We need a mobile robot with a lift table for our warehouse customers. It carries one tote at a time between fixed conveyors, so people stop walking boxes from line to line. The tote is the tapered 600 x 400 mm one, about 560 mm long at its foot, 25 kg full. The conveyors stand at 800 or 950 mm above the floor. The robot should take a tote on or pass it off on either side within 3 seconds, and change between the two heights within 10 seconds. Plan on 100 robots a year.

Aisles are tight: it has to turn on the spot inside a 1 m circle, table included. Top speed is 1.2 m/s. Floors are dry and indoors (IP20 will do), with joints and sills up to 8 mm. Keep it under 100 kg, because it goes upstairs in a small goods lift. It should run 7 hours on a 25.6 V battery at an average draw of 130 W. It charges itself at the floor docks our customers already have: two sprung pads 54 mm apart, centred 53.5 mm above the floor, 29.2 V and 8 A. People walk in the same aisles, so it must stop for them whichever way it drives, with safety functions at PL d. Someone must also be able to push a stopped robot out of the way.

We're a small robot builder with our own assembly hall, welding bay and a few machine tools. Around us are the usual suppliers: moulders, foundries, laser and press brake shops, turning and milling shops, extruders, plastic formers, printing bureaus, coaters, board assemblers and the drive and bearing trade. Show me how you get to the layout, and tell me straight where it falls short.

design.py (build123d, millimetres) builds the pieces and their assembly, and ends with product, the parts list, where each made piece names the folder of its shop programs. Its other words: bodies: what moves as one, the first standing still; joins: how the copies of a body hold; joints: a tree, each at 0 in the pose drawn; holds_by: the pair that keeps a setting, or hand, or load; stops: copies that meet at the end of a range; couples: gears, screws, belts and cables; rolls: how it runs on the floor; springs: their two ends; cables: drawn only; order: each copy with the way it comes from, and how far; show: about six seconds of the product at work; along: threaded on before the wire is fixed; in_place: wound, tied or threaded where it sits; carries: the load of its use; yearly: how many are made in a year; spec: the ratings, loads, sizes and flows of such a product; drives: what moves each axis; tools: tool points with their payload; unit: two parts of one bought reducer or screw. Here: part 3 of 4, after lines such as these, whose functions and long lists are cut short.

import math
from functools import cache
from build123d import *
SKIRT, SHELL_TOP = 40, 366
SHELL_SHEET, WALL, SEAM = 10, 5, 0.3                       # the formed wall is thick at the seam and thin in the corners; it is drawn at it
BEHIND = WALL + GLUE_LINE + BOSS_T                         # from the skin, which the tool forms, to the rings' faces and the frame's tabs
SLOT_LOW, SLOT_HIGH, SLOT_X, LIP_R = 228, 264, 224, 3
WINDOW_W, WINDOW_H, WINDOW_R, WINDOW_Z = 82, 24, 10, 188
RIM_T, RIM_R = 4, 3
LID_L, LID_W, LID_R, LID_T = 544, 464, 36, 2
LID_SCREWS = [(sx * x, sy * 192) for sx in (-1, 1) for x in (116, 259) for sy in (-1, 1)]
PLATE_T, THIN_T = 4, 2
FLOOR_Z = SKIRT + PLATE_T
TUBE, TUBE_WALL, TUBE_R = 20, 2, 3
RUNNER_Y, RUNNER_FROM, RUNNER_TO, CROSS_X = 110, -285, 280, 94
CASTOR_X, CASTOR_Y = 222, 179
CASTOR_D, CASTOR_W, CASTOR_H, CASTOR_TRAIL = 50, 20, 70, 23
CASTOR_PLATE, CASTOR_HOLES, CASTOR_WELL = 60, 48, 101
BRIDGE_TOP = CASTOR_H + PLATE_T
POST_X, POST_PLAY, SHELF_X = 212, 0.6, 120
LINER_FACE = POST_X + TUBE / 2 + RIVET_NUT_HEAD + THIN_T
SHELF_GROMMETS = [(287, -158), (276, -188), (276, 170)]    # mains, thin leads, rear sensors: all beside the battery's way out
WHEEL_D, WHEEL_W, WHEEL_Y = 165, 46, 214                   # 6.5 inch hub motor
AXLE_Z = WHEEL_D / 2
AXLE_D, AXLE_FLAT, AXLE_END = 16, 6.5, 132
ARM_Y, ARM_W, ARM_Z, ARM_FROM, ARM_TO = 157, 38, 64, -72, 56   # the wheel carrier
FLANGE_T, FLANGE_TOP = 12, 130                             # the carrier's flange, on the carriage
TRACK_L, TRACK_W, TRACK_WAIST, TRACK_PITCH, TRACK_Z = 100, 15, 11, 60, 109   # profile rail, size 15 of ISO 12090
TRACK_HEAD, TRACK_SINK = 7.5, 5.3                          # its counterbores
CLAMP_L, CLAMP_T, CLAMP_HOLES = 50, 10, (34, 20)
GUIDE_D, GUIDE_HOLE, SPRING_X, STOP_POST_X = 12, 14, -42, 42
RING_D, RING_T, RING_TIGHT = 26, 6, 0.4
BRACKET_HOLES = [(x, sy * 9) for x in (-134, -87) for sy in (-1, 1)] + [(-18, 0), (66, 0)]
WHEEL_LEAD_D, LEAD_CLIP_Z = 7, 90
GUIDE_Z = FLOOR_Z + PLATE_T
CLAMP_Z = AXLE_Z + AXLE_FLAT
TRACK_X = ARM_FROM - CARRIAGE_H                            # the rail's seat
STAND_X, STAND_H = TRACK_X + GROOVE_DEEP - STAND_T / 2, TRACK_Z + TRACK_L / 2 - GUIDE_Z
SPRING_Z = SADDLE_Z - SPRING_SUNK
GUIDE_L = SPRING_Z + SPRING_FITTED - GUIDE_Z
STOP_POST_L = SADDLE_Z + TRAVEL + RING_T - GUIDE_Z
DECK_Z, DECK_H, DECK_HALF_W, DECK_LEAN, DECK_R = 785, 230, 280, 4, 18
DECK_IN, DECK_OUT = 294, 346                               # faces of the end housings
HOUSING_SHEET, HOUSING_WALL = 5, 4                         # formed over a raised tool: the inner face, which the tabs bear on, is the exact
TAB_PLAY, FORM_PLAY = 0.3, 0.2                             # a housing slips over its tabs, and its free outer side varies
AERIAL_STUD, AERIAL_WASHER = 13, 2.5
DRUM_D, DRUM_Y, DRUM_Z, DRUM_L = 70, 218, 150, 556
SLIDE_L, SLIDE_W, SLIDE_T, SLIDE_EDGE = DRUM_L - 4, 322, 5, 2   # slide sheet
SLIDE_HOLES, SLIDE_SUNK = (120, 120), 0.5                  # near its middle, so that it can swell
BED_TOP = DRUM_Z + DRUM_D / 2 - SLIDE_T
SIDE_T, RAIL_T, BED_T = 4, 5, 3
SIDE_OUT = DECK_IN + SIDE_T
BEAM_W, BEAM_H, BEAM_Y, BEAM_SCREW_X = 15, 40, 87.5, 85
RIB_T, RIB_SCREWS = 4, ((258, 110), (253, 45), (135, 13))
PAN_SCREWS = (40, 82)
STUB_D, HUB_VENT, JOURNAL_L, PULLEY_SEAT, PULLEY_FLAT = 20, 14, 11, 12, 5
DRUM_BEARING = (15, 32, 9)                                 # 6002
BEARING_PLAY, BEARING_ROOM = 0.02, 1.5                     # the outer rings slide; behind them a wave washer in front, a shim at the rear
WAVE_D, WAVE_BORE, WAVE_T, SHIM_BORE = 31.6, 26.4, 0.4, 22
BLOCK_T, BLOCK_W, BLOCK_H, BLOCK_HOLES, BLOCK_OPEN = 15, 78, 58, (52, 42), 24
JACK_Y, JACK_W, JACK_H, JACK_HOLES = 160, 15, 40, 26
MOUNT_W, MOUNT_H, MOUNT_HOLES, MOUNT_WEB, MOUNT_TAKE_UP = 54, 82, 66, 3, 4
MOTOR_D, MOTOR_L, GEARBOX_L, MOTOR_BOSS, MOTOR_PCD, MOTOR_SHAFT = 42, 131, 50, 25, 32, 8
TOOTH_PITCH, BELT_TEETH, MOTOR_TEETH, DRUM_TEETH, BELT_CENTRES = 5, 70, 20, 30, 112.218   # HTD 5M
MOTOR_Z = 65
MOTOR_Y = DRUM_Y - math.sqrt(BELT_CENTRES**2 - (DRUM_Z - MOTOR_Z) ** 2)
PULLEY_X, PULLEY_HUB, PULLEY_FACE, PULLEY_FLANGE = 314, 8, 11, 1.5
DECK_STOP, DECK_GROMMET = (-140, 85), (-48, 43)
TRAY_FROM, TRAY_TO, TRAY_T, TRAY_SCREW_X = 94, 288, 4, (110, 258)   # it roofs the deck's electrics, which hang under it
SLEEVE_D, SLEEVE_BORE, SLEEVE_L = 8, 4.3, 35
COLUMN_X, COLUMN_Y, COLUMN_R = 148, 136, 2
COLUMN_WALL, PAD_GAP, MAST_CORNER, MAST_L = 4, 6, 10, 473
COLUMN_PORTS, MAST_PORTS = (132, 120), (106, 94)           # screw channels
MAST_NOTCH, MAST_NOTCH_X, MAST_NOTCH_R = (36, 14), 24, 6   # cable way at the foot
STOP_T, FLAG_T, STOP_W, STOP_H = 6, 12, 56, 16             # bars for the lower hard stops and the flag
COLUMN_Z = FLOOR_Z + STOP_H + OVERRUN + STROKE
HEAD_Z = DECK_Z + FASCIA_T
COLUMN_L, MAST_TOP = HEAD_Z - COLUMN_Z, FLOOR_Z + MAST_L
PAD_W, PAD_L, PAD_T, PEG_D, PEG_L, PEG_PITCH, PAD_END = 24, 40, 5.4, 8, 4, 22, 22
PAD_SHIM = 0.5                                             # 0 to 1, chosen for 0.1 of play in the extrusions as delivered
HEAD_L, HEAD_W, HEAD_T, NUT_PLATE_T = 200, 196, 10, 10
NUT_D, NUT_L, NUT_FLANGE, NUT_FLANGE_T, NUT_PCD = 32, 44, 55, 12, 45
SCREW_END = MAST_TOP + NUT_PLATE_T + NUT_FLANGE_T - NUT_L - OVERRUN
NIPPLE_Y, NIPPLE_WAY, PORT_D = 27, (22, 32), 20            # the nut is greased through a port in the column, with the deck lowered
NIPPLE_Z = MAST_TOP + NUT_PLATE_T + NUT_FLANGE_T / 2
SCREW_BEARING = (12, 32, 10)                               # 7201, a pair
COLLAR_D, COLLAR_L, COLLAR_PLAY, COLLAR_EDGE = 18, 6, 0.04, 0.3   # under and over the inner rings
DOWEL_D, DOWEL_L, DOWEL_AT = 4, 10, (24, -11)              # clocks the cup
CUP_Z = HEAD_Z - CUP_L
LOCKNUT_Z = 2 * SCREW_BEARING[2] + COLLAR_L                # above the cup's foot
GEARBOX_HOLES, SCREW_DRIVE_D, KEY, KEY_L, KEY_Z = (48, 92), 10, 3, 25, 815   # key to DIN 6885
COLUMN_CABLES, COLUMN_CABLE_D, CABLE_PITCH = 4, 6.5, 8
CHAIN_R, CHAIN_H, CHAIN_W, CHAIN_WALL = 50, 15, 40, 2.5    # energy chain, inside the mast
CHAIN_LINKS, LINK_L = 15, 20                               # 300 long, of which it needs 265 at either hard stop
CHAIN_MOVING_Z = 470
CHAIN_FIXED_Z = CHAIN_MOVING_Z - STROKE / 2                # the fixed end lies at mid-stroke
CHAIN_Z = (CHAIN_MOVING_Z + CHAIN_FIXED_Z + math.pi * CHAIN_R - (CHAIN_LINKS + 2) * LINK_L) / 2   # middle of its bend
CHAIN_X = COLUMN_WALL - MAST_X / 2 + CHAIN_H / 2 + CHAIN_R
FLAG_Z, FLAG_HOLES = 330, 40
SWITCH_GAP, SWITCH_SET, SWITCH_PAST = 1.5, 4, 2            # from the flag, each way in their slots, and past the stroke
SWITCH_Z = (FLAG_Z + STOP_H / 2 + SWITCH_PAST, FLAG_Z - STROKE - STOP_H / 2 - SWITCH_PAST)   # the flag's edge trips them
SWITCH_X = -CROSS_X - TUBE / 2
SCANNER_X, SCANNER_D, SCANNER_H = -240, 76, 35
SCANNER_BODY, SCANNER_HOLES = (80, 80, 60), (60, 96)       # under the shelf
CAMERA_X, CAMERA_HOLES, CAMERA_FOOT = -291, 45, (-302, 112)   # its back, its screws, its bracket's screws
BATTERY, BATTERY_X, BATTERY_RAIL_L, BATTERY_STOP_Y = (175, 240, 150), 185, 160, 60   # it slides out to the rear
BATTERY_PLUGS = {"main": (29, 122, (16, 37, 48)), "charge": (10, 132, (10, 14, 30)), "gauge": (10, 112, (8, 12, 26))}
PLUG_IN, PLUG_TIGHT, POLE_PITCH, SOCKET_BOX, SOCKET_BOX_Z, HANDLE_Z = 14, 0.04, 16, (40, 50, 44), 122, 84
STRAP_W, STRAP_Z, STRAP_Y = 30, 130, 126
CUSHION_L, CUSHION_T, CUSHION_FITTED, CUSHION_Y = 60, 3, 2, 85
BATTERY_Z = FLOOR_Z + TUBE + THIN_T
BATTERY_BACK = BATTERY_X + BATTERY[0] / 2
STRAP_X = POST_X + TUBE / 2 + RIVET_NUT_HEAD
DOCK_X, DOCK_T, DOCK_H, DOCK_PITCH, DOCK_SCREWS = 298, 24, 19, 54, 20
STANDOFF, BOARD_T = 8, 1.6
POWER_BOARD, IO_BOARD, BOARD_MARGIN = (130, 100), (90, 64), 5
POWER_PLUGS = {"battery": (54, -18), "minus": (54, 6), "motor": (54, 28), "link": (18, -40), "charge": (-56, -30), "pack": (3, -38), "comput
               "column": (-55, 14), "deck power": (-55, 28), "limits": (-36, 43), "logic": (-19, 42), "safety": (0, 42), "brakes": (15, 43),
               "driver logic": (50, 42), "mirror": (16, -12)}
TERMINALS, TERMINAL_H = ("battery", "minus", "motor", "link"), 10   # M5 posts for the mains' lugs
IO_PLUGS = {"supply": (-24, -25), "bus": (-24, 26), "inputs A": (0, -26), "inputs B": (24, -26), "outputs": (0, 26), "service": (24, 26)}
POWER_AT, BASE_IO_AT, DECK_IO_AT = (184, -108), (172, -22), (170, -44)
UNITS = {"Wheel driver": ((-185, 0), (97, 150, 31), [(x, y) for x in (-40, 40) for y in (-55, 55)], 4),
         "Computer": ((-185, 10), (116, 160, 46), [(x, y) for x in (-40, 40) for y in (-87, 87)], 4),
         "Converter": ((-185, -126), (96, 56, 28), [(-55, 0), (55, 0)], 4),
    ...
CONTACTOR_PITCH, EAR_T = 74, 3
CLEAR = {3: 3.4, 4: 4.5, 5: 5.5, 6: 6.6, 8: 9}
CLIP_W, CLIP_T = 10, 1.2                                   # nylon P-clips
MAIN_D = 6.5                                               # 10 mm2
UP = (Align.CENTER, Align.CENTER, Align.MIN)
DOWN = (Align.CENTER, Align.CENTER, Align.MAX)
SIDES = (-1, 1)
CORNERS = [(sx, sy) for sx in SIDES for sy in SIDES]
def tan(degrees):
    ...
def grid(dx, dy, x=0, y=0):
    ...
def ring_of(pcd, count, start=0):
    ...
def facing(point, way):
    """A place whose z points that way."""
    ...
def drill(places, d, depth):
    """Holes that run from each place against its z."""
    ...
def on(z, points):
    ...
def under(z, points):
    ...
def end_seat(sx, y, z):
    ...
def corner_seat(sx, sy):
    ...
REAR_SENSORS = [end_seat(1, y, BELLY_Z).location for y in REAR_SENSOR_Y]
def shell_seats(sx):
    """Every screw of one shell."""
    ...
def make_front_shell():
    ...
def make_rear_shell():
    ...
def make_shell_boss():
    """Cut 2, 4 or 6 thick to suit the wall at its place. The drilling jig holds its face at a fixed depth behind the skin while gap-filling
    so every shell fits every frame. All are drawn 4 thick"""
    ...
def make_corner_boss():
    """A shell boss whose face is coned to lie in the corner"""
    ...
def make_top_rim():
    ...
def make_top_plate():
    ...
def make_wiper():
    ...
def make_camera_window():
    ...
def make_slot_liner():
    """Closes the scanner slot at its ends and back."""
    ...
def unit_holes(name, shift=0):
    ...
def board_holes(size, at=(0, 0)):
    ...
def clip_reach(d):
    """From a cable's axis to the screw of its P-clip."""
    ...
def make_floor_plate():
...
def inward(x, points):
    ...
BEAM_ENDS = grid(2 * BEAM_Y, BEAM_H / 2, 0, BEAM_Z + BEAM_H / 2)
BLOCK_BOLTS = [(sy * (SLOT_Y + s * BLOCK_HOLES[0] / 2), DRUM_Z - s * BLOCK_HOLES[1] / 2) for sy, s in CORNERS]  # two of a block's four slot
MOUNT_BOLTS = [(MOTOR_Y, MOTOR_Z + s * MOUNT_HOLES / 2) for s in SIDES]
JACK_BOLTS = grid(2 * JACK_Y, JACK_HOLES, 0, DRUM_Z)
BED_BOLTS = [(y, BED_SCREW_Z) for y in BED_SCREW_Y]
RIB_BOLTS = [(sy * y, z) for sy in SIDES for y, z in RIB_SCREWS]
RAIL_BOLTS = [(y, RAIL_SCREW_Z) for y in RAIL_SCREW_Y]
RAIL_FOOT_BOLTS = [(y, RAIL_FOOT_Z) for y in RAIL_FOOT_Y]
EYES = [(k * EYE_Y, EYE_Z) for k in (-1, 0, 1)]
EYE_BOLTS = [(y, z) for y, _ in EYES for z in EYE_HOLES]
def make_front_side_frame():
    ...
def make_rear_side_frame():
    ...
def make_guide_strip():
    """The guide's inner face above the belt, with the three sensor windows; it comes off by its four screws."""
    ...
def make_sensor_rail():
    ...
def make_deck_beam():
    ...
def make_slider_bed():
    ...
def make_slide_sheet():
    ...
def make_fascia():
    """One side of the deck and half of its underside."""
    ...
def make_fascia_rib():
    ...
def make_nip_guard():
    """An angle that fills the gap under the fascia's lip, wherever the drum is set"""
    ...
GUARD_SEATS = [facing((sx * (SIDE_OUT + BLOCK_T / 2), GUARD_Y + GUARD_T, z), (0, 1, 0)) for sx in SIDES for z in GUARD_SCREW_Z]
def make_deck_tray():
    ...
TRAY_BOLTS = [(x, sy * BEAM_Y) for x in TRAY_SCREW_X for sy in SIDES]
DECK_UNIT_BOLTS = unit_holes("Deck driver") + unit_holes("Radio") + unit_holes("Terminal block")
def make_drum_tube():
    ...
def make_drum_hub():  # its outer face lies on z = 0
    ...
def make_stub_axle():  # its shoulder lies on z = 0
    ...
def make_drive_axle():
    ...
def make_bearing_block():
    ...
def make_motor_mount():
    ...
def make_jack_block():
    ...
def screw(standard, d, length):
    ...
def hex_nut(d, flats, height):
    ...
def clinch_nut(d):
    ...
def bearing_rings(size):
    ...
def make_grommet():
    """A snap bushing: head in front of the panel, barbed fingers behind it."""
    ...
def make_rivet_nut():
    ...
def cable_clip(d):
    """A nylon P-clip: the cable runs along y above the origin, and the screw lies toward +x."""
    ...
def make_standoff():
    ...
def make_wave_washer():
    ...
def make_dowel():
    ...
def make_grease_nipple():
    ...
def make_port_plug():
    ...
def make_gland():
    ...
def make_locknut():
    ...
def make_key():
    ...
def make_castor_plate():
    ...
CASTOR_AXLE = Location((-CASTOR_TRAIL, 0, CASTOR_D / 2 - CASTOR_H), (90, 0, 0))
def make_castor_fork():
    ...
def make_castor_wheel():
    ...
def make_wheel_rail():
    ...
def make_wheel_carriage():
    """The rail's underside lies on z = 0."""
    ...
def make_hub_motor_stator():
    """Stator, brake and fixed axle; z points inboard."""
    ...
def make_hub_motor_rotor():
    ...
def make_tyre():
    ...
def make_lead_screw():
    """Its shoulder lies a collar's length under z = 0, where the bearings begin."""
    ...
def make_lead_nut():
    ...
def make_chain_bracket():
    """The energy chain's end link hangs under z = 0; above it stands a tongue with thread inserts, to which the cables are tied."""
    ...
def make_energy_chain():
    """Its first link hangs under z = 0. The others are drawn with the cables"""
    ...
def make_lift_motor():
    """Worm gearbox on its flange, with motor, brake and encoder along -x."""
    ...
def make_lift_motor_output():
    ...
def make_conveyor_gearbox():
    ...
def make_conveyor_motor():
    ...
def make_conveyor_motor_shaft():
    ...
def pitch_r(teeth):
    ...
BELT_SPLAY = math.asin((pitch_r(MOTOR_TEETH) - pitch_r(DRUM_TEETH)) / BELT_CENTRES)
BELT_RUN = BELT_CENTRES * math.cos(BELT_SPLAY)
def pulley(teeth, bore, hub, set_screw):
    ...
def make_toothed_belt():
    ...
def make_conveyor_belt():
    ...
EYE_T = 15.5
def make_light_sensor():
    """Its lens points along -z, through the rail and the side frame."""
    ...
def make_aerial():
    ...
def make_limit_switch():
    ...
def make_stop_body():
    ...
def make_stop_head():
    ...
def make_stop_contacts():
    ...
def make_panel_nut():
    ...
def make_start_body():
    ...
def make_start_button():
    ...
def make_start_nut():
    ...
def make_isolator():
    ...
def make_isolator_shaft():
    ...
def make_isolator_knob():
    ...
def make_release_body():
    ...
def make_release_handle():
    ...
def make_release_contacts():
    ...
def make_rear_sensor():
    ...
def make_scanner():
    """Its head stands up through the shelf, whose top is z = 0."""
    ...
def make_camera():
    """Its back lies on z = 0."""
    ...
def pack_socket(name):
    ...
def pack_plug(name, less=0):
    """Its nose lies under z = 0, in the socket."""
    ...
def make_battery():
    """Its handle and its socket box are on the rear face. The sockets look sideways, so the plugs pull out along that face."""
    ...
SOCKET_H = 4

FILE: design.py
SAFETY_SOCKETS = ("supply", "scanner", "status", "request", "release", "rear sensor", "start", "column", "torque off", "mirror 1", "coil 1", "mirror 2", "coil 2", "stop",
                  "speed left", "speed right", "mirror 3")
SOCKETS = {"Wheel driver": {"left": (2, -62), "right": (2, 62), "plus": (40, 42), "minus": (40, -42), "torque off": (40, 22), "brakes": (40, -6), "bus": (40, -22), "resistor": (-30, 62),
                            "logic": (40, 8), "speed left": (40, 62), "speed right": (22, 62)},
           "Computer": {"supply": (45, -65), "bus": (45, -45), "network": (45, -28), "scanner": (-5, -65), "camera": (-5, 65)},
           "Converter": {"in and out": (36, 0)},
           "Brake resistor": {"driver": (17, 0)},
           "Safety relay": {name: (14 * (k % 7 - 3), (-13, 13, 0)[k // 7]) for k, name in enumerate(SAFETY_SOCKETS)},
           "Contactor": {"out": (-13, 10), "in": (13, 10), "mirror": (-10, -13), "coil": (10, -13)},
           "Deck driver": {"supply": (-22, 16), "limits": (-7, 16), "bus": (8, 16), "conveyor": (23, 16), "lift": (-22, -16), "brake": (-7, -16), "torque off": (8, -16)},
           "Radio": {"supply": (-22, 6), "front": (-22, 28), "rear": (22, 28)},
           "Terminal block": {"driver": (0, -35), "limits": (0, -21), "radio": (0, -7), "board": (0, 7), "stop": (0, 21), "torque off": (0, 35)}}


def cased_unit(name):
    """A case on a foot with ears, and its sockets on top."""
    _, (length, width, height), holes, d = UNITS[name]
    with BuildPart() as unit:
        with BuildSketch():
            RectangleRounded(max(length, 2 * max(x for x, _ in holes) + 2.5 * d), max(width, 2 * max(y for _, y in holes) + 2.5 * d), 2)
        extrude(amount=EAR_T)
        with BuildSketch(Plane.XY.offset(EAR_T)):
            RectangleRounded(length, width, 2)
        extrude(amount=height)
        if name in ("Computer", "Wheel driver"):  # cooling ribs
            with Locations((-12, 0, EAR_T + height)):
                with GridLocations(0, 10, 1, 10):
                    Box(length - 40, 5, 6, align=DOWN, mode=Mode.SUBTRACT)
        with Locations(*on(EAR_T + height, SOCKETS[name].values())):
            Box(12, 11, SOCKET_H, align=UP)
        if name == "Wheel driver":  # tapped from below
            drill(under(0, holes), d, 2 * d)
        else:
            drill(on(EAR_T, holes), CLEAR[d], EAR_T)
    return unit.part


# ======================================================================= Where the copies go
HERE = Location()
DECK = Pos(0, 0, DECK_Z)
TURNS = [Rot(0, 0, 180), HERE]                             # left and right, or front and rear
MODULES = [Pos(0, sy * ARM_Y, 0) for sy in SIDES]
WHEELS = [turn * Location((0, WHEEL_Y, AXLE_Z), (90, 0, 0)) for turn in TURNS]
CASTORS = [Location((sx * CASTOR_X, sy * CASTOR_Y, CASTOR_H), (0, 0, 180 * (sx < 0))) for sx, sy in CORNERS]
LUGS = [Location((s.origin.X, s.origin.Y, BRIDGE_TOP), (0, 0, math.degrees(math.atan2(s.z_dir.Y, s.z_dir.X)))) for s in (corner_seat(*c) for c in CORNERS)]
RUNNERS = [Plane((RUNNER_FROM, sy * RUNNER_Y, FLOOR_Z + TUBE / 2), (0, 1, 0), (1, 0, 0)).location for sy in SIDES]
CROSS_TUBES = [Plane((sx * CROSS_X, TUBE / 2 - RUNNER_Y, FLOOR_Z + TUBE / 2), (-1, 0, 0), (0, 1, 0)).location for sx in SIDES]
CONTACTS = [facing((DOCK_X + DOCK_T, sy * DOCK_PITCH / 2, FLOOR_Z + DOCK_H / 2), (1, 0, 0)) for sy in SIDES]
SWITCHES = [facing((-COLUMN_X / 2 - FLAG_T - SWITCH_GAP, 0, z), (1, 0, 0)) for z in SWITCH_Z]
STOP_BUTTONS = [panel_seat("stop"), *(DECK * deck_stop_seat(sx) * Pos(0, 0, FORM_PLAY) for sx in (1, -1))]   # base, deck's rear, deck's front
CAMERA = across(CAMERA_X, [(0, WINDOW_Z)])[0]
FLIP = Rot(180, 0, 0)
HEAD_TOP = HEAD_Z + HEAD_T

TRAY_Z = HEAD_TOP + BEAM_H + SLEEVE_L                      # its underside
UNIT_Z = {"Wheel driver": FLOOR_Z, **dict.fromkeys(["Computer", "Converter", "Brake resistor"], SLOT_HIGH + PLATE_T), "Safety relay": SLOT_LOW, "Contactor": SLOT_LOW,
          **dict.fromkeys(["Deck driver", "Radio", "Terminal block"], TRAY_Z)}
BOARDS = {"power": (POWER_AT, SLOT_LOW, POWER_BOARD, POWER_PLUGS), "base": (BASE_IO_AT, SLOT_LOW, IO_BOARD, IO_PLUGS), "deck": (DECK_IO_AT, TRAY_Z, IO_BOARD, IO_PLUGS)}


def mounted_at(x, y, z):
    """What is screwed to the deck tray hangs upside down."""
    return Pos(x, y, z) * (FLIP if z == TRAY_Z else HERE)


def in_modules(places):
    return [module * place for module in MODULES for place in places]


def on_deck(x, points, look=across):
    """Places on both ends of the deck, the front first."""
    return [DECK * place for sx in SIDES for place in look(sx * x, points)]


def at_rear(x, points, look=across):
    return [DECK * place for place in look(x, points)]


def unit_place(name, shift=0):
    return mounted_at(UNITS[name][0][0] + shift, UNITS[name][0][1], UNIT_Z[name])


def board_place(name):
    return mounted_at(*BOARDS[name][0], BOARDS[name][1]) * Pos(0, 0, STANDOFF)


STANDOFFS = [mounted_at(*hole, z) for at, z, size, _ in BOARDS.values() for hole in board_holes(size, at)]
DRUMS = [(-DRUM_Y, DRUM_Z), (DRUM_Y, DRUM_Z)]              # idler, drive
BELT_PLANE = DECK * Plane((PULLEY_X, MOTOR_Y, MOTOR_Z), (0, DRUM_Y - MOTOR_Y, DRUM_Z - MOTOR_Z), (1, 0, 0)).location
MOTOR_PULLEY = BELT_PLANE * Rot(0, 0, 90 + math.degrees(TOOTH_PITCH / 2 / pitch_r(MOTOR_TEETH) - BELT_SPLAY))
DRUM_PULLEY = BELT_PLANE * Pos(BELT_CENTRES, 0) * Rot(0, 0, 90 + math.degrees(((BELT_RUN - TOOTH_PITCH / 2) % TOOTH_PITCH + 11 * TOOTH_PITCH) / pitch_r(DRUM_TEETH) - BELT_SPLAY))  # its set screw points down
MOTOR_X = SIDE_OUT + BLOCK_T - MOUNT_WEB
MOTOR = at_rear(MOTOR_X, [(MOTOR_Y, MOTOR_Z)])[0]
SENSORS = [DECK * turn * place for turn in TURNS for place in across(SIDE_OUT + RAIL_T, EYES)]
AERIALS = [DECK * aerial_seat(sx) * Pos(0, 0, FORM_PLAY) for sx in SIDES]
RIBS = [DECK * turn * Pos(x, 0, 0) for turn in TURNS for x in (-DECK_IN, DECK_IN - RIB_T)]
JACKS = [DECK * facing((sx * (SIDE_OUT + BLOCK_T / 2), sy * (DRUM_Y - BLOCK_W / 2), DRUM_Z), (0, -sy, 0)) for sx, sy in CORNERS]
JACK_NUTS = [jack * Pos(0, 0, DRUM_Y - BLOCK_W / 2 - JACK_Y + JACK_W / 2) for jack in JACKS]
BLOCK_SEATS = on_deck(SIDE_OUT + BLOCK_T, BLOCK_BOLTS) + at_rear(SIDE_OUT + BLOCK_T, MOUNT_BOLTS)
BLOCK_NUTS = on_deck(DECK_IN, BLOCK_BOLTS, inward) + at_rear(DECK_IN, MOUNT_BOLTS, inward)
BED_NUTS = on_deck(DECK_IN - BED_T, BED_BOLTS, inward)
AERIAL_WASHERS = [a * Pos(0, 0, -HOUSING_WALL - FORM_PLAY) * FLIP for a in AERIALS]
THIN_NUTS = [facing((x, 0, z), (way, 0, 0)) for x, way in ((SWITCH_X, 1), (SWITCH_X - PLATE_T, -1)) for z in SWITCH_Z] + [w * Pos(0, 0, AERIAL_WASHER) for w in AERIAL_WASHERS]
PANEL_NUTS = [button * Pos(0, 0, -wall) * FLIP for button, wall in zip(STOP_BUTTONS, (PLATE_T, HOUSING_WALL + FORM_PLAY, HOUSING_WALL + FORM_PLAY))] + [panel_seat("isolator")]
PANEL_NUTS += [panel_seat("release") * Pos(0, 0, -PLATE_T) * FLIP] + [sensor * Pos(0, 0, -WALL - 0.1) * FLIP for sensor in REAR_SENSORS]
PADS = [Pos(0, 0, FLOOR_Z) * pad for pad in UPPER_PADS] + [Pos(0, 0, COLUMN_Z) * pad for pad in LOWER_PADS]
CASTOR_NUTS = [castor * place for castor in CASTORS for place in on(PLATE_T, grid(CASTOR_HOLES, CASTOR_HOLES))]
LINER_BOLTS = [(sy * CASTOR_Y, (SLOT_LOW + SLOT_HIGH) / 2) for sy in SIDES]
STRAP_BOLTS = [(sy * CASTOR_Y, STRAP_Z) for sy in SIDES]
LEAD_CLIPS = [Plane((STAND_X, sy * (ARM_Y - ARM_W / 2), LEAD_CLIP_Z), (0, 0, -1), (0, -sy, 0)).location for sy in SIDES]
TRACKS = in_modules([Plane((TRACK_X, 0, TRACK_Z), (0, 0, 1), (1, 0, 0)).location])
BOSSES = [seat.offset(-BEHIND).location for sx in SIDES for seat in shell_seats(sx) if seat not in (corner_seat(sx, -1), corner_seat(sx, 1))]
CORNER_BOSSES = [corner_seat(*corner).offset(-BEHIND).location for corner in CORNERS]
PACK_PLUGS = {name: Pos(BATTERY_X, 0, BATTERY_Z) * pack_socket(name) for name in BATTERY_PLUGS}
SPRING_TOP, STOP_POST_TOP = (SPRING_X, 0, GUIDE_Z + GUIDE_L), (STOP_POST_X, 0, GUIDE_Z + STOP_POST_L)
SPRINGS = in_modules(on(SPRING_Z, POSTS[:1]))
CUSHIONS = across(BATTERY_BACK + CUSHION_FITTED - CUSHION_T, [(sy * CUSHION_Y, STRAP_Z) for sy in SIDES])
CHAIN_ENDS = [(CHAIN_X + CHAIN_R, CHAIN_MOVING_Z), (CHAIN_X - CHAIN_R, CHAIN_FIXED_Z)]
CHAIN_SEATS = [seat for x, z in CHAIN_ENDS for seat in tongue_holes(x - CHAIN_H / 2 - PLATE_T, z, -1)]
NIPPLE = facing((0, NIPPLE_Y, NIPPLE_Z), (0, 1, 0))
BEARING_BACKS = on_deck(SIDE_OUT + DRUM_BEARING[2], DRUMS)
COLUMN_SEATS = on(HEAD_TOP, grid(*COLUMN_PORTS))

# Screws are of class 8.8 and carry a locking patch; those that bear on ABS have none and are only snugged, to 0.6 N m.
SCREWS = {
    "Shell screw": ("ISO7380", 4, 16, [seat.location for sx in SIDES for seat in shell_seats(sx)]),
    "Top screw": ("ISO7380", 4, 10, on(SHELL_TOP + RIM_T + LID_T, LID_SCREWS)),
    "Liner screw": ("ISO7380", 4, 12, across(-LINER_FACE, LINER_BOLTS)),
    "Castor screw": ("ISO7380", 6, 10, [castor * place for castor in CASTORS for place in under(-2, grid(CASTOR_HOLES, CASTOR_HOLES))]),
    "Shaft screw": ("ISO7380", 6, 12, in_modules(under(FLOOR_Z, POSTS) + [Pos(STOP_POST_TOP) * Pos(0, 0, PLATE_T)])),
    "Spring screw": ("ISO7380", 6, 30, in_modules([Pos(SPRING_TOP) * Pos(0, 0, PLATE_T)])),
    "Stand screw": ("ISO7380", 6, 16, in_modules(under(FLOOR_Z, STAND_BOLTS))),
    "Track screw": ("ISO4762", 4, 20, in_modules(from_rear(TRACK_X + TRACK_W - TRACK_SINK, TRACK_BOLTS))),
    "Carriage screw": ("ISO4762", 4, 16, in_modules(from_rear(ARM_FROM + FLANGE_T, CARRIAGE_BOLTS))),
    "Clamp screw": ("ISO4762", 6, 25, in_modules(on(CLAMP_Z + CLAMP_T, grid(*CLAMP_HOLES)))),  # to 7 N m
    "Module screw": ("ISO7380", 6, 12, in_modules(under(SKIRT, BRACKET_HOLES))),
    "Clip screw": ("ISO7380", 4, 10, [clip * Pos(clip_reach(WHEEL_LEAD_D), 0, 2 * CLIP_T + 0.2) for clip in LEAD_CLIPS]),
    "Strap screw": ("ISO4762", 4, 16, across(STRAP_X + PLATE_T, STRAP_BOLTS)),
    "Driver screw": ("ISO7380", 4, 10, under(SKIRT, unit_holes("Wheel driver"))),
    "Dock screw": ("ISO7380", 5, 16, under(SKIRT, [(DOCK_X + DOCK_T / 2, sy * DOCK_SCREWS / 2) for sy in SIDES])),
    "Scanner screw": ("ISO7380", 4, 8, under(SLOT_LOW - PLATE_T - EAR_T, grid(*SCANNER_HOLES, SCANNER_X))),
    "Camera screw": ("ISO7380", 3, 6, inward(CAMERA_X + THIN_T, [(sy * CAMERA_HOLES / 2, WINDOW_Z) for sy in SIDES])),
    "Bracket screw": ("ISO7380", 4, 6, under(SLOT_LOW - PLATE_T - THIN_T, CAMERA_BOLTS)),
    "Unit screw": ("ISO4762", 4, 8, [place for name, shift in (("Computer", 0), ("Converter", 0), ("Brake resistor", 0), ("Safety relay", 0), ("Contactor", 0), ("Contactor", CONTACTOR_PITCH))
                                     for place in on(UNIT_Z[name] + EAR_T, unit_holes(name, shift))]),
    "Board screw": ("ISO7380", 3, 6, [place * Pos(0, 0, STANDOFF + BOARD_T) for place in STANDOFFS]),
    "Mast screw": ("ISO7380", 8, 25, under(SKIRT, grid(*MAST_PORTS))),
    "Nut plate screw": ("ISO4762", 8, 30, on(MAST_TOP + NUT_PLATE_T, grid(*MAST_PORTS))),
    "Lead nut screw": ("ISO4762", 6, 20, on(MAST_TOP + NUT_PLATE_T + NUT_FLANGE_T, NUT_BOLTS)),
    "Cover screw": ("ISO7380", 4, 10, under(CUP_Z - PLATE_T, COVER_BOLTS)),
    "Cup screw": ("ISO10642", 5, 20, on(HEAD_TOP, CUP_BOLTS)),
    "Column screw": ("ISO4762", 6, 25, [seat * Pos(0, 0, 1.6) for seat in COLUMN_SEATS]),  # tightened with the lift run down, where the nut centres the screw
    "End screw": ("ISO4762", 4, 12, under(SCREW_END - PLATE_T, END_BOLTS)),
    "Chain screw": ("ISO10642", 4, 8, CHAIN_SEATS),
    "Flag screw": ("ISO7380", 4, 16, [place * Pos(0, 0, FLAG_T) for place in flag_holes(FLAG_Z)]),
    "Gearbox screw": ("ISO4762", 6, 16, on(HEAD_TOP + 6, grid(*GEARBOX_HOLES))),
    "Deck screw": ("ISO10642", 6, 25, under(HEAD_Z, grid(2 * BEAM_SCREW_X, 2 * BEAM_Y))),
    "Beam screw": ("ISO4762", 6, 16, on_deck(SIDE_OUT, BEAM_ENDS)),
    "Bed screw": ("ISO7380", 5, 10, on_deck(SIDE_OUT, BED_BOLTS)),
    "Slide screw": ("ISO10642", 3, 8, on(DECK_Z + BED_TOP + SLIDE_T - SLIDE_SUNK, grid(*SLIDE_HOLES))),
    "Rail screw": ("ISO10642", 3, 8, on_deck(DECK_IN, RAIL_BOLTS, inward)),
    "Rail foot screw": ("ISO10642", 4, 10, on_deck(DECK_IN, RAIL_FOOT_BOLTS, inward)),
    "Sensor screw": ("ISO4762", 3, 20, on_deck(SIDE_OUT + RAIL_T + EYE_T, EYE_BOLTS)),
    "Jack block screw": ("ISO10642", 4, 16, on_deck(DECK_IN, JACK_BOLTS, inward)),
    "Jack screw": ("ISO4017", 6, 40, [jack * Pos(0, 0, 40) for jack in JACKS]),
    "Block screw": ("ISO4762", 6, 25, [place * Pos(0, 0, 1.6) for place in BLOCK_SEATS]),
    "Guard screw": ("ISO7380", 4, 10, [DECK * turn * seat for turn in TURNS for seat in GUARD_SEATS]),
    "Motor screw": ("ISO4762", 4, 10, [MOTOR * place for place in on(MOUNT_WEB, ring_of(MOTOR_PCD, 4, 45))]),
    "Motor set screw": ("ISO4026", 4, 8, [MOTOR_PULLEY * facing((MOTOR_SHAFT / 2 - 1 + 8, 0, PULLEY_HUB / 2), (1, 0, 0))]),
    "Drum set screw": ("ISO4026", 5, 10, [DRUM_PULLEY * facing((PULLEY_FLAT + 10, 0, PULLEY_HUB / 2), (1, 0, 0))]),
    "Tray screw": ("ISO4762", 4, 50, on(TRAY_Z + TRAY_T, TRAY_BOLTS)),
    "Deck unit screw": ("ISO4762", 3, 6, under(TRAY_Z - EAR_T, DECK_UNIT_BOLTS)),
    "Rib screw": ("ISO7380", 4, 8, on_deck(SIDE_OUT, RIB_BOLTS)),
    "Pan screw": ("ISO7380", 4, 10, under(DECK_Z, grid(2 * PAN_SCREWS[0], 2 * PAN_SCREWS[1]))),
    "Housing screw": ("ISO7380", 4, 10, [DECK * seat.offset(FORM_PLAY).location for sx in SIDES for seat in housing_seats(sx)]),
}


def copies(piece, places):
    return [place * piece for place in places]


def screws(name):
    return copies(screw(*SCREWS[name][:3]), SCREWS[name][3])


if __name__ == "__main__":
    drum_rings, screw_rings = bearing_rings(DRUM_BEARING), bearing_rings(SCREW_BEARING)
    drum_seats, screw_seats = on_deck(SIDE_OUT, DRUMS), [Pos(0, 0, CUP_Z + k * SCREW_BEARING[2]) for k in (0, 1)]
    assembly = Compound(children=[
        HERE * make_floor_plate(),  # Floor plate-1
        *copies(make_runner(), RUNNERS),  # Runner
        *copies(make_cross_tube(), CROSS_TUBES),  # Cross tube
        *copies(make_castor_bridge(), on(FLOOR_Z, grid(2 * CASTOR_X, 2 * CASTOR_Y))),  # Castor bridge
        *copies(clinch_nut(6), CASTOR_NUTS + in_modules(on(GUIDE_Z, BRACKET_HOLES))),  # Base clinch nut
        *copies(make_lift_stop(), on(FLOOR_Z, [(sx * (COLUMN_X / 2 - COLUMN_WALL + STOP_T / 2), 0) for sx in SIDES])),  # Lift stop
        *copies(make_corner_lug(), LUGS),  # Corner lug
        *copies(make_post(), [Location((sx * POST_X, sy * CASTOR_Y, BRIDGE_TOP), (0, 0, 180 * (sx > 0))) for sx, sy in CORNERS]),  # Post
        *copies(make_rivet_nut(), across(-POST_X - TUBE / 2, LINER_BOLTS) + across(POST_X + TUBE / 2, STRAP_BOLTS)),  # Rivet nut
        Pos(SWITCH_X, 0, FLOOR_Z) * make_switch_strip(),  # Switch strip-1
        HERE * make_scanner_shelf(),  # Scanner shelf-1
        HERE * make_scanner_roof(),  # Scanner roof-1
        HERE * make_rear_shelf(),  # Rear shelf-1
        HERE * make_top_frame(),  # Top frame-1
        HERE * make_front_shell(),  # Front shell-1
        HERE * make_rear_shell(),  # Rear shell-1
        *copies(make_shell_boss(), BOSSES),  # Shell boss
        *copies(make_corner_boss(), CORNER_BOSSES),  # Corner boss
        end_seat(-1, 0, WINDOW_Z).offset(-WALL - THIN_T - 0.13).location * make_camera_window(),  # Camera window-1
        Pos(0, 0, SLOT_LOW + 0.5) * make_slot_liner(),  # Slot liner-1
        Pos(0, 0, SHELL_TOP) * make_top_rim(),  # Top rim-1
        Pos(0, 0, SHELL_TOP) * make_wiper(),  # Wiper-1
        Pos(0, 0, SHELL_TOP + RIM_T) * make_top_plate(),  # Top plate-1
        *copies(make_castor_plate(), CASTORS),  # Castor plate
        *copies(make_castor_fork(), CASTORS),  # Castor fork
        *copies(make_castor_wheel(), [castor * CASTOR_AXLE for castor in CASTORS]),  # Castor wheel
        *copies(make_wheel_bracket(), in_modules(on(FLOOR_Z, [(0, 0)]))),  # Wheel bracket
        *copies(make_guide_shaft(), in_modules(on(GUIDE_Z, POSTS[:1]))),  # Guide shaft
        *copies(make_stop_post(), in_modules(on(GUIDE_Z, POSTS[1:]))),  # Stop post
        *copies(make_stop_ring(), in_modules(on(GUIDE_Z, POSTS[1:]) + on(STOP_POST_TOP[2] - RING_T, POSTS[1:]))),  # Stop ring
        *copies(make_spring(), SPRINGS),  # Spring
        *copies(make_post_cap(), in_modules([Pos(SPRING_TOP), Pos(STOP_POST_TOP)])),  # Post cap
        *copies(cable_clip(WHEEL_LEAD_D), LEAD_CLIPS),  # Lead clip
        *copies(make_rail_stand(), in_modules(on(GUIDE_Z, [(0, 0)]))),  # Rail stand
        *copies(make_wheel_rail(), TRACKS),  # Wheel rail
        *copies(make_wheel_carriage(), TRACKS),  # Wheel carriage
        *copies(make_wheel_carrier(), in_modules(on(ARM_Z, [(0, 0)]))),  # Wheel carrier
        *copies(make_axle_clamp(), in_modules(on(CLAMP_Z, [(0, 0)]))),  # Axle clamp
        *copies(make_hub_motor_stator(), WHEELS),  # Hub motor stator
        *copies(make_hub_motor_rotor(), WHEELS),  # Hub motor rotor
        *copies(make_tyre(), WHEELS),  # Tyre
        *copies(make_battery_rail(), [Pos(BATTERY_X, 0, BATTERY_Z - THIN_T) * turn * Pos(0, RUNNER_Y) for turn in TURNS]),  # Battery rail
        Pos(BATTERY_X, 0, BATTERY_Z) * make_battery(),  # Battery-1
        PACK_PLUGS["main"] * pack_plug("main"),  # Battery plug-1
        PACK_PLUGS["charge"] * pack_plug("charge"),  # Charge plug-1
        PACK_PLUGS["gauge"] * pack_plug("gauge"),  # Gauge plug-1
        *copies(make_lift_stop(), on(FLOOR_Z + TUBE, [(BATTERY_X - (BATTERY[0] + STOP_T) / 2, sy * BATTERY_STOP_Y) for sy in SIDES])),  # Battery stop
        Pos(0, 0, STRAP_Z) * make_battery_strap(),  # Battery strap-1
        *copies(make_battery_cushion(), CUSHIONS),  # Battery cushion
        Pos(DOCK_X + DOCK_T / 2, 0, FLOOR_Z) * make_contact_block(),  # Contact block-1
        *copies(make_charging_contact(), CONTACTS),  # Charging contact
        *copies(hex_nut(6, 10, 5.2), [c * Pos(0, 0, -DOCK_T) * FLIP for c in CONTACTS] + JACK_NUTS),  # Nut
        *copies(hex_nut(6, 10, 3), [c * Pos(0, 0, -DOCK_T - 5.2) * FLIP for c in CONTACTS]),  # Lug nut
        Pos(SCANNER_X, 0, SLOT_LOW) * make_scanner(),  # Scanner-1
        HERE * make_camera_bracket(),  # Camera bracket-1
        CAMERA * make_camera(),  # Camera-1
        unit_place("Wheel driver") * cased_unit("Wheel driver"),  # Wheel driver-1
        unit_place("Computer") * cased_unit("Computer"),  # Computer-1
        unit_place("Converter") * cased_unit("Converter"),  # Converter-1
        unit_place("Brake resistor") * cased_unit("Brake resistor"),  # Brake resistor-1
        unit_place("Safety relay") * cased_unit("Safety relay"),  # Safety relay-1
        *copies(cased_unit("Contactor"), [unit_place("Contactor", shift) for shift in (0, CONTACTOR_PITCH)]),  # Contactor
        *copies(make_standoff(), STANDOFFS),  # Standoff
        board_place("power") * make_power_board(),  # Power board-1
        *copies(make_io_board(), [board_place("base"), board_place("deck")]),  # IO board
        *copies(make_grommet(), on(SLOT_LOW, SHELF_GROMMETS) + on_deck(SIDE_OUT, [DECK_GROMMET])),  # Grommet
        panel_seat("isolator") * make_isolator(),  # Isolator-1
        panel_seat("isolator") * make_isolator_shaft(),  # Isolator shaft-1
        panel_seat("isolator") * make_isolator_knob(),  # Isolator knob-1
        panel_seat("release") * make_release_body(),  # Brake release body-1
        panel_seat("release") * make_release_handle(),  # Brake release handle-1
        panel_seat("release") * make_release_contacts(),  # Brake release contacts-1
        *copies(make_rear_sensor(), REAR_SENSORS),  # Rear sensor
        panel_seat("start") * make_start_body(),  # Start button body-1
        panel_seat("start") * make_start_button(),  # Start button-1
        panel_seat("start") * Pos(0, 0, 2 - PLATE_T) * make_start_nut(),  # Start button nut-1
        *copies(make_stop_body(), STOP_BUTTONS),  # Stop button body
        *copies(make_stop_head(), STOP_BUTTONS),  # Stop button head
        *copies(make_stop_contacts(), STOP_BUTTONS),  # Stop button contacts
        *copies(make_panel_nut(), PANEL_NUTS),  # Panel nut
        *copies(make_limit_switch(), SWITCHES),  # Limit switch
        *copies(hex_nut(12, 18, 6), THIN_NUTS),  # Thin nut
        Pos(0, 0, FLOOR_Z) * make_mast(),  # Mast-1
        *copies(make_slide_pad(), [pad * Pos(0, 0, PAD_SHIM) for pad in PADS]),  # Slide pad
        *copies(washer(PEG_D + 0.1, 14, PAD_SHIM), pegs(PADS)),  # Pad shim
        Pos(0, 0, MAST_TOP) * make_nut_plate(),  # Nut plate-1
        Pos(0, 0, MAST_TOP + NUT_PLATE_T) * make_lead_nut(),  # Lead nut-1
        NIPPLE * make_grease_nipple(),  # Grease nipple-1
        Pos(0, 0, CUP_Z) * make_lead_screw(),  # Lead screw-1
        *copies(make_thrust_collar(), [Pos(0, 0, CUP_Z + z - COLLAR_L) for z in (0, LOCKNUT_Z)]),  # Thrust collar
        Pos(0, 0, SCREW_END - PLATE_T) * make_screw_stop(),  # Screw stop-1
        Pos(0, 0, CUP_Z) * make_bearing_cup(),  # Bearing cup-1
        Pos(0, 0, CUP_Z - PLATE_T) * make_bearing_cover(),  # Bearing cover-1
        Pos(*DOWEL_AT, HEAD_Z - DOWEL_L / 2) * make_dowel(),  # Dowel-1
        *copies(make_chain_bracket(), [Pos(x, 0, z) for x, z in CHAIN_ENDS]),  # Chain bracket
        Pos(CHAIN_X - CHAIN_R, 0, CHAIN_FIXED_Z - LINK_L) * make_energy_chain(),  # Energy chain-1
        *copies(screw_rings[0], screw_seats),  # Screw bearing inner
        *copies(screw_rings[1], screw_seats),  # Screw bearing outer
        Pos(0, 0, CUP_Z + LOCKNUT_Z) * make_locknut(),  # Locknut-1
        Pos(0, 0, KEY_Z) * make_key(),  # Key-1
        Pos(0, 0, COLUMN_Z) * make_column(),  # Column-1
        PORT * make_port_plug(),  # Port plug-1
        Plane((-COLUMN_X / 2, 0, FLAG_Z), (0, 0, 1), (-1, 0, 0)).location * make_switch_flag(),  # Switch flag-1
        Pos(0, 0, HEAD_Z) * make_head_plate(),  # Head plate-1
        *copies(make_gland(), on(HEAD_TOP, GLANDS)),  # Gland
        Pos(0, 0, HEAD_TOP) * make_lift_motor(),  # Lift motor-1
        Pos(0, 0, HEAD_TOP) * make_lift_motor_output(),  # Lift motor output-1
        *copies(make_deck_beam(), on(HEAD_TOP, [(0, sy * BEAM_Y) for sy in SIDES])),  # Deck beam
        DECK * make_front_side_frame(),  # Front side frame-1
        DECK * make_rear_side_frame(),  # Rear side frame-1
        *copies(clinch_nut(6), BLOCK_NUTS),  # Frame clinch nut
        *copies(make_guide_strip(), [DECK * turn for turn in TURNS]),  # Guide strip

        *copies(make_sensor_rail(), [DECK * turn for turn in TURNS]),  # Sensor rail
        *copies(make_light_sensor(), SENSORS[:3]),  # Light sender
        *copies(make_light_sensor(), SENSORS[3:]),  # Light receiver
        DECK * make_slider_bed(),  # Slider bed-1
        DECK * Pos(0, 0, BED_TOP) * make_slide_sheet(),  # Slide sheet-1
        *copies(clinch_nut(5), BED_NUTS),  # Bed clinch nut
        *copies(make_drum_tube(), [DECK * facing((0, *drum), (1, 0, 0)) for drum in DRUMS]),  # Drum tube
        *copies(make_drum_hub(), on_deck(DRUM_L / 2, DRUMS)),  # Drum hub
        *copies(make_stub_axle(), drum_seats[:3]),  # Stub axle
        DRUM_PULLEY * Pos(0, 0, SIDE_OUT - PULLEY_X) * make_drive_axle(),  # Drive axle-1
        *copies(drum_rings[0], drum_seats),  # Drum bearing inner
        *copies(drum_rings[1], drum_seats),  # Drum bearing outer
        *copies(make_wave_washer(), BEARING_BACKS[:2]),  # Wave washer
        *copies(washer(SHIM_BORE, DRUM_BEARING[1], BEARING_ROOM), BEARING_BACKS[2:]),  # Bearing shim
        *copies(make_bearing_block(), [seat * TURNS[k // 2] for k, seat in enumerate(drum_seats)]),  # Bearing block
        *copies(make_nip_guard(), [DECK * turn for turn in TURNS]),  # Nip guard
        *copies(make_jack_block(), on_deck(SIDE_OUT, [(sy * JACK_Y, DRUM_Z) for sy in SIDES])),  # Jack block
        *copies(washer(6.4, 12, 1.6), BLOCK_SEATS + COLUMN_SEATS),  # Washer
        DECK * Pos(0, 0, DRUM_Z) * make_conveyor_belt(),  # Conveyor belt-1
        MOTOR * Pos(0, 0, SIDE_OUT - MOTOR_X) * make_motor_mount(),  # Motor mount-1
        MOTOR * make_conveyor_gearbox(),  # Conveyor gearbox-1
        MOTOR * make_conveyor_motor(),  # Conveyor motor-1
        MOTOR_PULLEY * Pos(0, 0, MOTOR_X - PULLEY_X) * make_conveyor_motor_shaft(),  # Conveyor motor shaft-1
        MOTOR_PULLEY * pulley(MOTOR_TEETH, MOTOR_SHAFT, 23, 4),  # Motor pulley-1
        DRUM_PULLEY * pulley(DRUM_TEETH, PULLEY_SEAT, 30, 5),  # Drum pulley-1
        BELT_PLANE * Pos(0, 0, PULLEY_HUB + PULLEY_FLANGE + PULLEY_FACE / 2) * make_toothed_belt(),  # Toothed belt-1
        *copies(washer(SLEEVE_BORE, SLEEVE_D, SLEEVE_L), on(TRAY_Z - SLEEVE_L, TRAY_BOLTS)),  # Sleeve
        Pos(0, 0, TRAY_Z) * make_deck_tray(),  # Deck tray-1
        unit_place("Deck driver") * cased_unit("Deck driver"),  # Deck driver-1
        unit_place("Radio") * cased_unit("Radio"),  # Radio-1
        unit_place("Terminal block") * cased_unit("Terminal block"),  # Terminal block-1
        *copies(make_fascia(), [DECK * turn for turn in TURNS]),  # Fascia
        *copies(make_fascia_rib(), RIBS),  # Fascia rib
        DECK * make_front_housing(),  # Front housing-1
        DECK * make_rear_housing(),  # Rear housing-1
        *copies(make_aerial(), AERIALS),  # Aerial
        *copies(washer(13, 24, AERIAL_WASHER), AERIAL_WASHERS),  # Aerial washer
        *screws("Shell screw"),  # Shell screw
        *screws("Top screw"),  # Top screw
        *screws("Liner screw"),  # Liner screw
        *screws("Castor screw"),  # Castor screw
        *screws("Shaft screw"),  # Shaft screw
        *screws("Spring screw"),  # Spring screw
        *screws("Stand screw"),  # Stand screw
        *screws("Track screw"),  # Track screw
        *screws("Carriage screw"),  # Carriage screw
        *screws("Clamp screw"),  # Clamp screw
        *screws("Module screw"),  # Module screw
        *screws("Clip screw"),  # Clip screw
        *screws("Strap screw"),  # Strap screw
        *screws("Driver screw"),  # Driver screw
        *screws("Dock screw"),  # Dock screw
        *screws("Scanner screw"),  # Scanner screw
        *screws("Camera screw"),  # Camera screw
        *screws("Bracket screw"),  # Bracket screw
        *screws("Unit screw"),  # Unit screw
        *screws("Board screw"),  # Board screw
        *screws("Mast screw"),  # Mast screw
        *screws("Nut plate screw"),  # Nut plate screw
        *screws("Lead nut screw"),  # Lead nut screw
        *screws("Cover screw"),  # Cover screw
        *screws("Cup screw"),  # Cup screw
        *screws("Column screw"),  # Column screw
        *screws("End screw"),  # End screw
        *screws("Chain screw"),  # Chain screw
        *screws("Flag screw"),  # Flag screw
        *screws("Gearbox screw"),  # Gearbox screw
        *screws("Deck screw"),  # Deck screw
        *screws("Beam screw"),  # Beam screw
        *screws("Bed screw"),  # Bed screw
        *screws("Slide screw"),  # Slide screw
        *screws("Rail screw"),  # Rail screw
        *screws("Rail foot screw"),  # Rail foot screw
        *screws("Sensor screw"),  # Sensor screw
        *screws("Jack block screw"),  # Jack block screw
        *screws("Jack screw"),  # Jack screw
        *screws("Block screw"),  # Block screw
        *screws("Guard screw"),  # Guard screw
        *screws("Motor screw"),  # Motor screw
        *screws("Motor set screw"),  # Motor set screw
        *screws("Drum set screw"),  # Drum set screw
        *screws("Tray screw"),  # Tray screw
        *screws("Deck unit screw"),  # Deck unit screw
        *screws("Rib screw"),  # Rib screw
        *screws("Pan screw"),  # Pan screw
        *screws("Housing screw"),  # Housing screw
    ])


# ======================================================================= Helpers for the lists below
def named(piece, *numbers):
    return [f"{piece}-{n}" for n in numbers]


def first(piece, count, start=1):
    return named(piece, *range(start, start + count))


def all_of(*names):
    return [copy for name in names for copy in first(name, len(SCREWS[name][3]))]


def xyz(vector):
    return [round(v, 3) for v in vector]


def way_of(place):
    return xyz(Plane(place).z_dir)


def put(names, way, travel):
    return {"put": names if isinstance(names, list) else [names], "from": list(way), "travel": travel}


def each(piece, places, travel, start=1):
    """Steps that bring copies in along their own z, those of one direction together."""
    ways = {}
    for n, place in enumerate(places, start):
        ways.setdefault(tuple(way_of(place)), []).append(f"{piece}-{n}")
    return [put(names, way, travel) for way, names in ways.items()]


def drive_in(name, start=1, count=None):
    _, _, length, places = SCREWS[name]
    return each(name, places[start - 1:][:count], length + 2, start)


def group(name, steps, way, travel):
    return [{"group": name, "steps": steps}, put("@" + name, way, travel)]


def cable(d, colour, body, *corners):
    """A cable through corners that are rounded to 3.6 diameters."""
    points, through = [Vector(*c) for c in corners], []
    ways = [(b - a).normalized() for a, b in zip(points, points[1:])]
    through.append((points[0], ways[0]))
    for corner, a, b in zip(points[1:], ways, ways[1:]):
        reach = max(3.6 * d * tan(a.get_angle(b) / 2), d)
        through += [(corner - a * reach, a), (corner + b * reach, b)]
    through.append((points[-1], ways[-1]))
    kept = [p for p, q in zip(through, through[1:]) if (p[0] - q[0]).length > 1] + through[-1:]
    return {"d": d, "finish": colour + " rubber", "through": [[body, xyz(p), xyz(w)] for p, w in kept]}


def hop(d, colour, body, start, end, z, *via):
    """Up from one socket, across at a height, and down into another."""
    return cable(d, colour, body, start, (*start[:2], z), *((*p, z) for p in via), (*end[:2], z), end)


def socket(name, which, shift=0):
    return spot(unit_place(name, shift), *SOCKETS[name][which], EAR_T + UNITS[name][1][2] + SOCKET_H)


def plug(board, which, dx=0, dy=0):
    u, v = BOARDS[board][3][which]
    return spot(board_place(board), u + dx, v + dy, BOARD_T + TERMINAL_H * (which in TERMINALS))


def spot(place, *local):
    return tuple((place * Pos(*local)).position)


def over(point, z):
    return (*point[:2], z)


def chain_way(y):
    """From the energy chain's fixed end round its bend to its moving end. The bend goes half as far as the lift, but is drawn riding with it"""
    (moving, top), (fixed, foot) = CHAIN_ENDS
    bend = [["lift", xyz((CHAIN_X + CHAIN_R * math.cos(a), y, CHAIN_Z + CHAIN_R * math.sin(a))), xyz((-math.sin(a), 0, math.cos(a)))] for a in (math.radians(t) for t in range(180, 361, 45))]
    return [["base", [fixed, y, foot - LINK_L], BACK_Z], *bend, ["lift", [moving, y, top - LINK_L], Z]]


def energy_chain():
    """Its links are drawn as three strands side by side"""
    return [{"d": CHAIN_H, "finish": "black plastic", "through": chain_way(k * (CHAIN_W - CHAIN_H) / 2)} for k in (-1, 0, 1)]


def column_cable(k, colour, *start):
    """From the base in at the mast's foot, up to the energy chain's fixed end, through the chain and up its arm to a gland."""
    d, low, y = COLUMN_CABLE_D, FLOOR_Z + COLUMN_CABLE_D / 2 + 0.5, CABLE_PITCH * LANES[k]
    (moving, top), (fixed, foot) = CHAIN_ENDS
    x, crest, gland = MAST_NOTCH_X + y, foot + 64 + y, GLANDS[k]
    run = cable(d, colour, "base", *start, (x, -94, start[-1][2]), (x, -94, low), (x, -38, low), (x, -38, 110), (y - 10, -38, 200), (y - 10, -38, crest), (fixed, y, crest), (fixed, y, foot))
    head = cable(d, colour, "lift", (moving, y, top), (moving, y, HEAD_Z - 58), (*gland, HEAD_Z - 10), (*gland, TRAY_Z - 10), (UNITS["Terminal block"][0][0] - 9, gland[1], TRAY_Z - 10))
    run["through"] += chain_way(y) + head["through"]
    return run


def wheel_lead(side, sy):
    """Out of the axle, round a loop for the suspension, through its clip on the rail's stand and over to the driver."""
    end, y = socket("Wheel driver", side), sy * (ARM_Y - ARM_W / 2 - CLIP_T - WHEEL_LEAD_D / 2)
    lead = cable(WHEEL_LEAD_D, "black", "base", (STAND_X + CLIP_W / 2, y, LEAD_CLIP_Z), (STAND_X - 24, y, LEAD_CLIP_Z), (end[0], sy * 110, 124), over(end, 124), end)
    lead["through"][:0] = [[side + " carrier", [0, sy * AXLE_END, AXLE_Z], [0, -sy, 0]], [side + " carrier", [0, sy * (AXLE_END - 10), AXLE_Z], [0, -sy, 0]],
                           [side + " carrier", [-25, sy * 97, AXLE_Z], [-1, 0, 0]]]
    return lead


def guide_lead(d, sx, start, lane, dy, dz, end):
    """From a sensor or aerial in an end housing, through the grommet and past the lift's gearbox, to a socket under the tray."""
    y, z = DECK_GROMMET[0] + dy, DECK_Z + DECK_GROMMET[1] + dz
    return cable(d, "grey", "lift", start, lane, (lane[0], y, lane[2]), (lane[0], y, z), (DECK_IN - 14 if sx > 0 else TRAY_FROM + 30, y, z), over(end, z), end)


def sensor_leads():
    leads = []
    for k, place in enumerate(SENSORS):
        sx, start = SIDES[k // 3], spot(place, 6, -13, EYE_T)
        end = plug("deck", "inputs A" if sx < 0 else "inputs B", 2.5 * (k % 3 - 1))
        leads.append(guide_lead(3, sx, start, (sx * (DECK_OUT - 13), *start[1:]), (-4, 4, 0)[k % 3], (0, 0, -4)[k % 3], end))
    for sx, place, which in zip(SIDES, AERIALS, ("front", "rear")):
        start = spot(place, 0, 0, -AERIAL_STUD)
        leads.append(guide_lead(2.5, sx, start, over(start, start[2] - 16), 0, 4, socket("Radio", which)))
    return leads


def panel_lead(colour, start, end, side, z):
    """One of a switch's two leads."""
    x, y, top = end
    return cable(2.5, colour, "base", start, (start[0] - 14, *start[1:]), (start[0] - 14, start[1], z), (x, y + 3 * side, z), (x, y + 3 * side, top))


def down_to_driver(d, colour, start, z, lane, low, which, *via):
    """From the rear shelf past the column, and down at the lane to the wheel driver."""
    end = socket("Wheel driver", which)
    return cable(d, colour, "base", start, over(start, z), *((*p, z) for p in via), (*lane, z), (*lane, low), over(end, low), end)


def pack_lead(d, colour, name, pole, hole, z, *end):
    """From one of the pack's plugs along its rear face, up through the shelf beside it and on at a height. Its free length lets the plug draw back and swing aside."""
    start = spot(PACK_PLUGS[name], 0, pole * POLE_PITCH / 2, BATTERY_PLUGS[name][2][2] - PLUG_IN)
    x, y, high = start
    return cable(d, colour, "base", start, (x, y - 20, high), (x, y - 60, high - 14), (*hole, high - 14), (*hole, z), *end)


def dock_lead(colour, s, *start):
    """From a charging contact along the floor, and up beside the battery's way to the power board."""
    (x, y), low, z, end = SHELF_GROMMETS[1], FLOOR_Z + DOCK_H / 2, 266 + 2 * s, plug("power", "charge", 0, 2 * s)
    return cable(3.5, colour, "base", *((*p, low) for p in start), (*start[-1], 125), (x + 2 * s, y - 4, 185), (x + 2 * s, y - 4, z), (232, -162, z), (156, -162, z), over(end, z), end)


def rear_sensor_leads(end):
    """From sensor to sensor, then in a loop that lets the rear shell come back far enough to unplug it."""
    backs, (hx, hy) = [spot(sensor, 0, 0, -38) for sensor in REAR_SENSORS], SHELF_GROMMETS[2]
    links = [cable(3, "yellow", "base", (x, y + 7, z), (x, y + 30, z), (x, (y + b[1]) / 2, z - 10), (x, b[1] - 30, z), (x, b[1] - 7, z)) for (x, y, z), b in zip(backs, backs[1:])]
    x, y, z = backs[-1]
    return links + [cable(3, "yellow", "base", (x, y, z + 7), (x, y, 200), (250, 210, 200), (250, 210, z), (hx - 6, hy - 2, z), (hx - 6, hy - 2, 250), (hx - 8, 70, 250), (hx - 8, 70, 316), over(end, 316), end)]


def base_cables():
    safety = {name: socket("Safety relay", name) for name in SAFETY_SOCKETS}
    isolator, second, minus = panel_seat("isolator"), CONTACTOR_PITCH, plug("power", "minus")
    feed, back = spot(isolator, -25, 0, -22), spot(isolator, 0, 0, -39)
    camera, gap, scanner = spot(CAMERA, 45, 0, 12), 8 - SHELF_X, SCANNER_X + SCANNER_BODY[0] / 2
    upper, lower = (spot(switch, 0, 0, -45) for switch in SWITCHES)
    stem, lug, ((mx, my), (tx, ty), _) = DOCK_X - 5.2, minus[2] + MAIN_D / 2, SHELF_GROMMETS
    network, limits = socket("Computer", "network"), [plug("power", "limits", 2.5 * s) for s in SIDES]
    charge, gauge = plug("power", "pack"), plug("power", "gauge")
    return [
        # Mains, all of one section as far as the fuses beside the power board's terminals
        pack_lead(MAIN_D, "red", "main", -1, (mx, my - 4), feed[2], feed),
        hop(MAIN_D, "red", "base", spot(isolator, 0, 25, -22), socket("Contactor", "in", second), 352),
        hop(MAIN_D, "red", "base", socket("Contactor", "out", second), socket("Contactor", "in"), 310),
        hop(MAIN_D, "red", "base", socket("Contactor", "out", second), plug("power", "link"), 354),
        down_to_driver(MAIN_D, "red", socket("Contactor", "out"), 310, (gap, 104), 150, "plus"),
        hop(MAIN_D, "red", "base", socket("Contactor", "out"), plug("power", "motor"), 344),
        cable(MAIN_D, "red", "base", back, over(plug("power", "battery"), back[2]), plug("power", "battery")),
        pack_lead(MAIN_D, "black", "main", 1, (mx, my + 4), lug, over(minus, lug)),
        down_to_driver(MAIN_D, "black", minus, 310, (gap, -106), 150, "minus"),
        # Charging, from the contacts through the board's diodes into the pack's own socket
        dock_lead("black", -1, (stem, -DOCK_PITCH / 2 - 5), (stem, -80), (284, -146)),
        dock_lead("red", 1, (stem, DOCK_PITCH / 2 - 5), (stem, 12), (284, -8), (284, -134)),
        pack_lead(6, "black", "charge", 0, (tx - 2, ty + 3), 276, (232, -160, 276), over(charge, 276), charge),
        # Fused branches
        hop(4.5, "black", "base", plug("power", "computer"), socket("Computer", "supply"), 340, (-90, -116)),
        hop(5, "black", "base", plug("power", "converter"), socket("Converter", "in and out"), 328),
        hop(3, "black", "base", plug("power", "logic", -2), plug("base", "supply"), 268),
        hop(4, "black", "base", plug("power", "safety"), safety["supply"], 324),
        down_to_driver(3.5, "black", plug("power", "brakes"), 272, (-95, -84), 140, "brakes", (100, -84)),
        down_to_driver(3.5, "black", plug("power", "driver logic"), 290, (-88, -74), 165, "logic", (100, -74)),
        down_to_driver(4.5, "black", socket("Brake resistor", "driver"), 308, (gap, 136), 170, "resistor"),
        # Data and sensing
        pack_lead(3, "grey", "gauge", 0, (tx + 4, ty), 260, (256, -150, 260), (256, -92, 260), (gauge[0], -92, 260), over(gauge, 260), gauge),
        hop(2.5, "grey", "base", plug("power", "logic", 2), plug("base", "inputs A", 2.5), 262),
        cable(4, "grey", "base", (scanner, -20, 198), (scanner + 20, -20, 198), (gap, -74, 198), (gap, -74, 354), over(socket("Computer", "scanner"), 354), socket("Computer", "scanner")),
        cable(4, "grey", "base", camera, (camera[0], 76, camera[2]), (gap, 76, camera[2]), (gap, 76, 346), over(socket("Computer", "camera"), 346), socket("Computer", "camera")),
        hop(4, "grey", "base", socket("Computer", "bus"), plug("base", "service"), 357, (-90, -80), (95, -80)),
        down_to_driver(4, "grey", plug("base", "bus"), 280, (-95, -78), 130, "bus", (95, -78)),
        cable(3, "grey", "base", upper, (upper[0] - 18, *upper[1:]), (upper[0] - 18, -86, upper[2]), (-85, -86, 332), (100, -86, 332), over(limits[0], 332), limits[0]),
        cable(3, "grey", "base", lower, (lower[0] - 30, *lower[1:]), (lower[0] - 30, -40, 160), (-85, -114, 176), (-85, -114, 286), (100, -114, 286), over(limits[1], 286), limits[1]),
        # Safety circuit
        cable(4, "yellow", "base", (scanner, 20, 198), (scanner + 20, 20, 198), (gap, 88, 198), (gap, 88, 332), (104, 88, 332), over(safety["scanner"], 332), safety["scanner"]),
        *rear_sensor_leads(safety["rear sensor"]),
        down_to_driver(4, "yellow", safety["speed left"], 326, (-88, 94), 160, "speed left", (112, 45), (112, 94)),
        down_to_driver(4, "yellow", safety["speed right"], 338, (-100, 94), 170, "speed right", (112, 94)),
        hop(3, "yellow", "base", safety["mirror 3"], plug("power", "mirror"), 336),
        down_to_driver(3.5, "yellow", safety["torque off"], 316, (-95, 80), 140, "torque off", (104, 80)),
        hop(3, "grey", "base", safety["status"], plug("base", "inputs B"), 308),
        hop(3, "grey", "base", safety["request"], plug("base", "outputs"), 314),
        *[hop(3, "yellow", "base", safety[f"{which} {n}"], socket("Contactor", which, shift), 308) for n, shift in ((1, 0), (2, second)) for which in ("coil", "mirror")],
        *[panel_lead("yellow", spot(STOP_BUTTONS[0], 5 * s, 14, -47), safety["stop"], s, 332) for s in SIDES],
        *[panel_lead("grey", spot(panel_seat("start"), 5.5 * s, 0, -37), safety["start"], s, 322) for s in SIDES],
        *[panel_lead("yellow", spot(panel_seat("release"), 10, 15 * s, -45), safety["release"], s, 330 + 3 * s) for s in SIDES],
        *[panel_lead("red", spot(panel_seat("release"), -10, 15 * s, -45), plug("power", "release"), s / 2, 324 + 3 * s) for s in SIDES],
        wheel_lead("left", -1), wheel_lead("right", 1),
        column_cable(0, "green", network, over(network, 348), (-95, -94, 348)),
        column_cable(1, "yellow", safety["column"], over(safety["column"], 320), (100, 20, 320), (100, -94, 320)),
        column_cable(2, "black", plug("power", "deck power"), over(plug("power", "deck power"), 300)),
        column_cable(3, "grey", plug("power", "column"), over(plug("power", "column"), 284))]
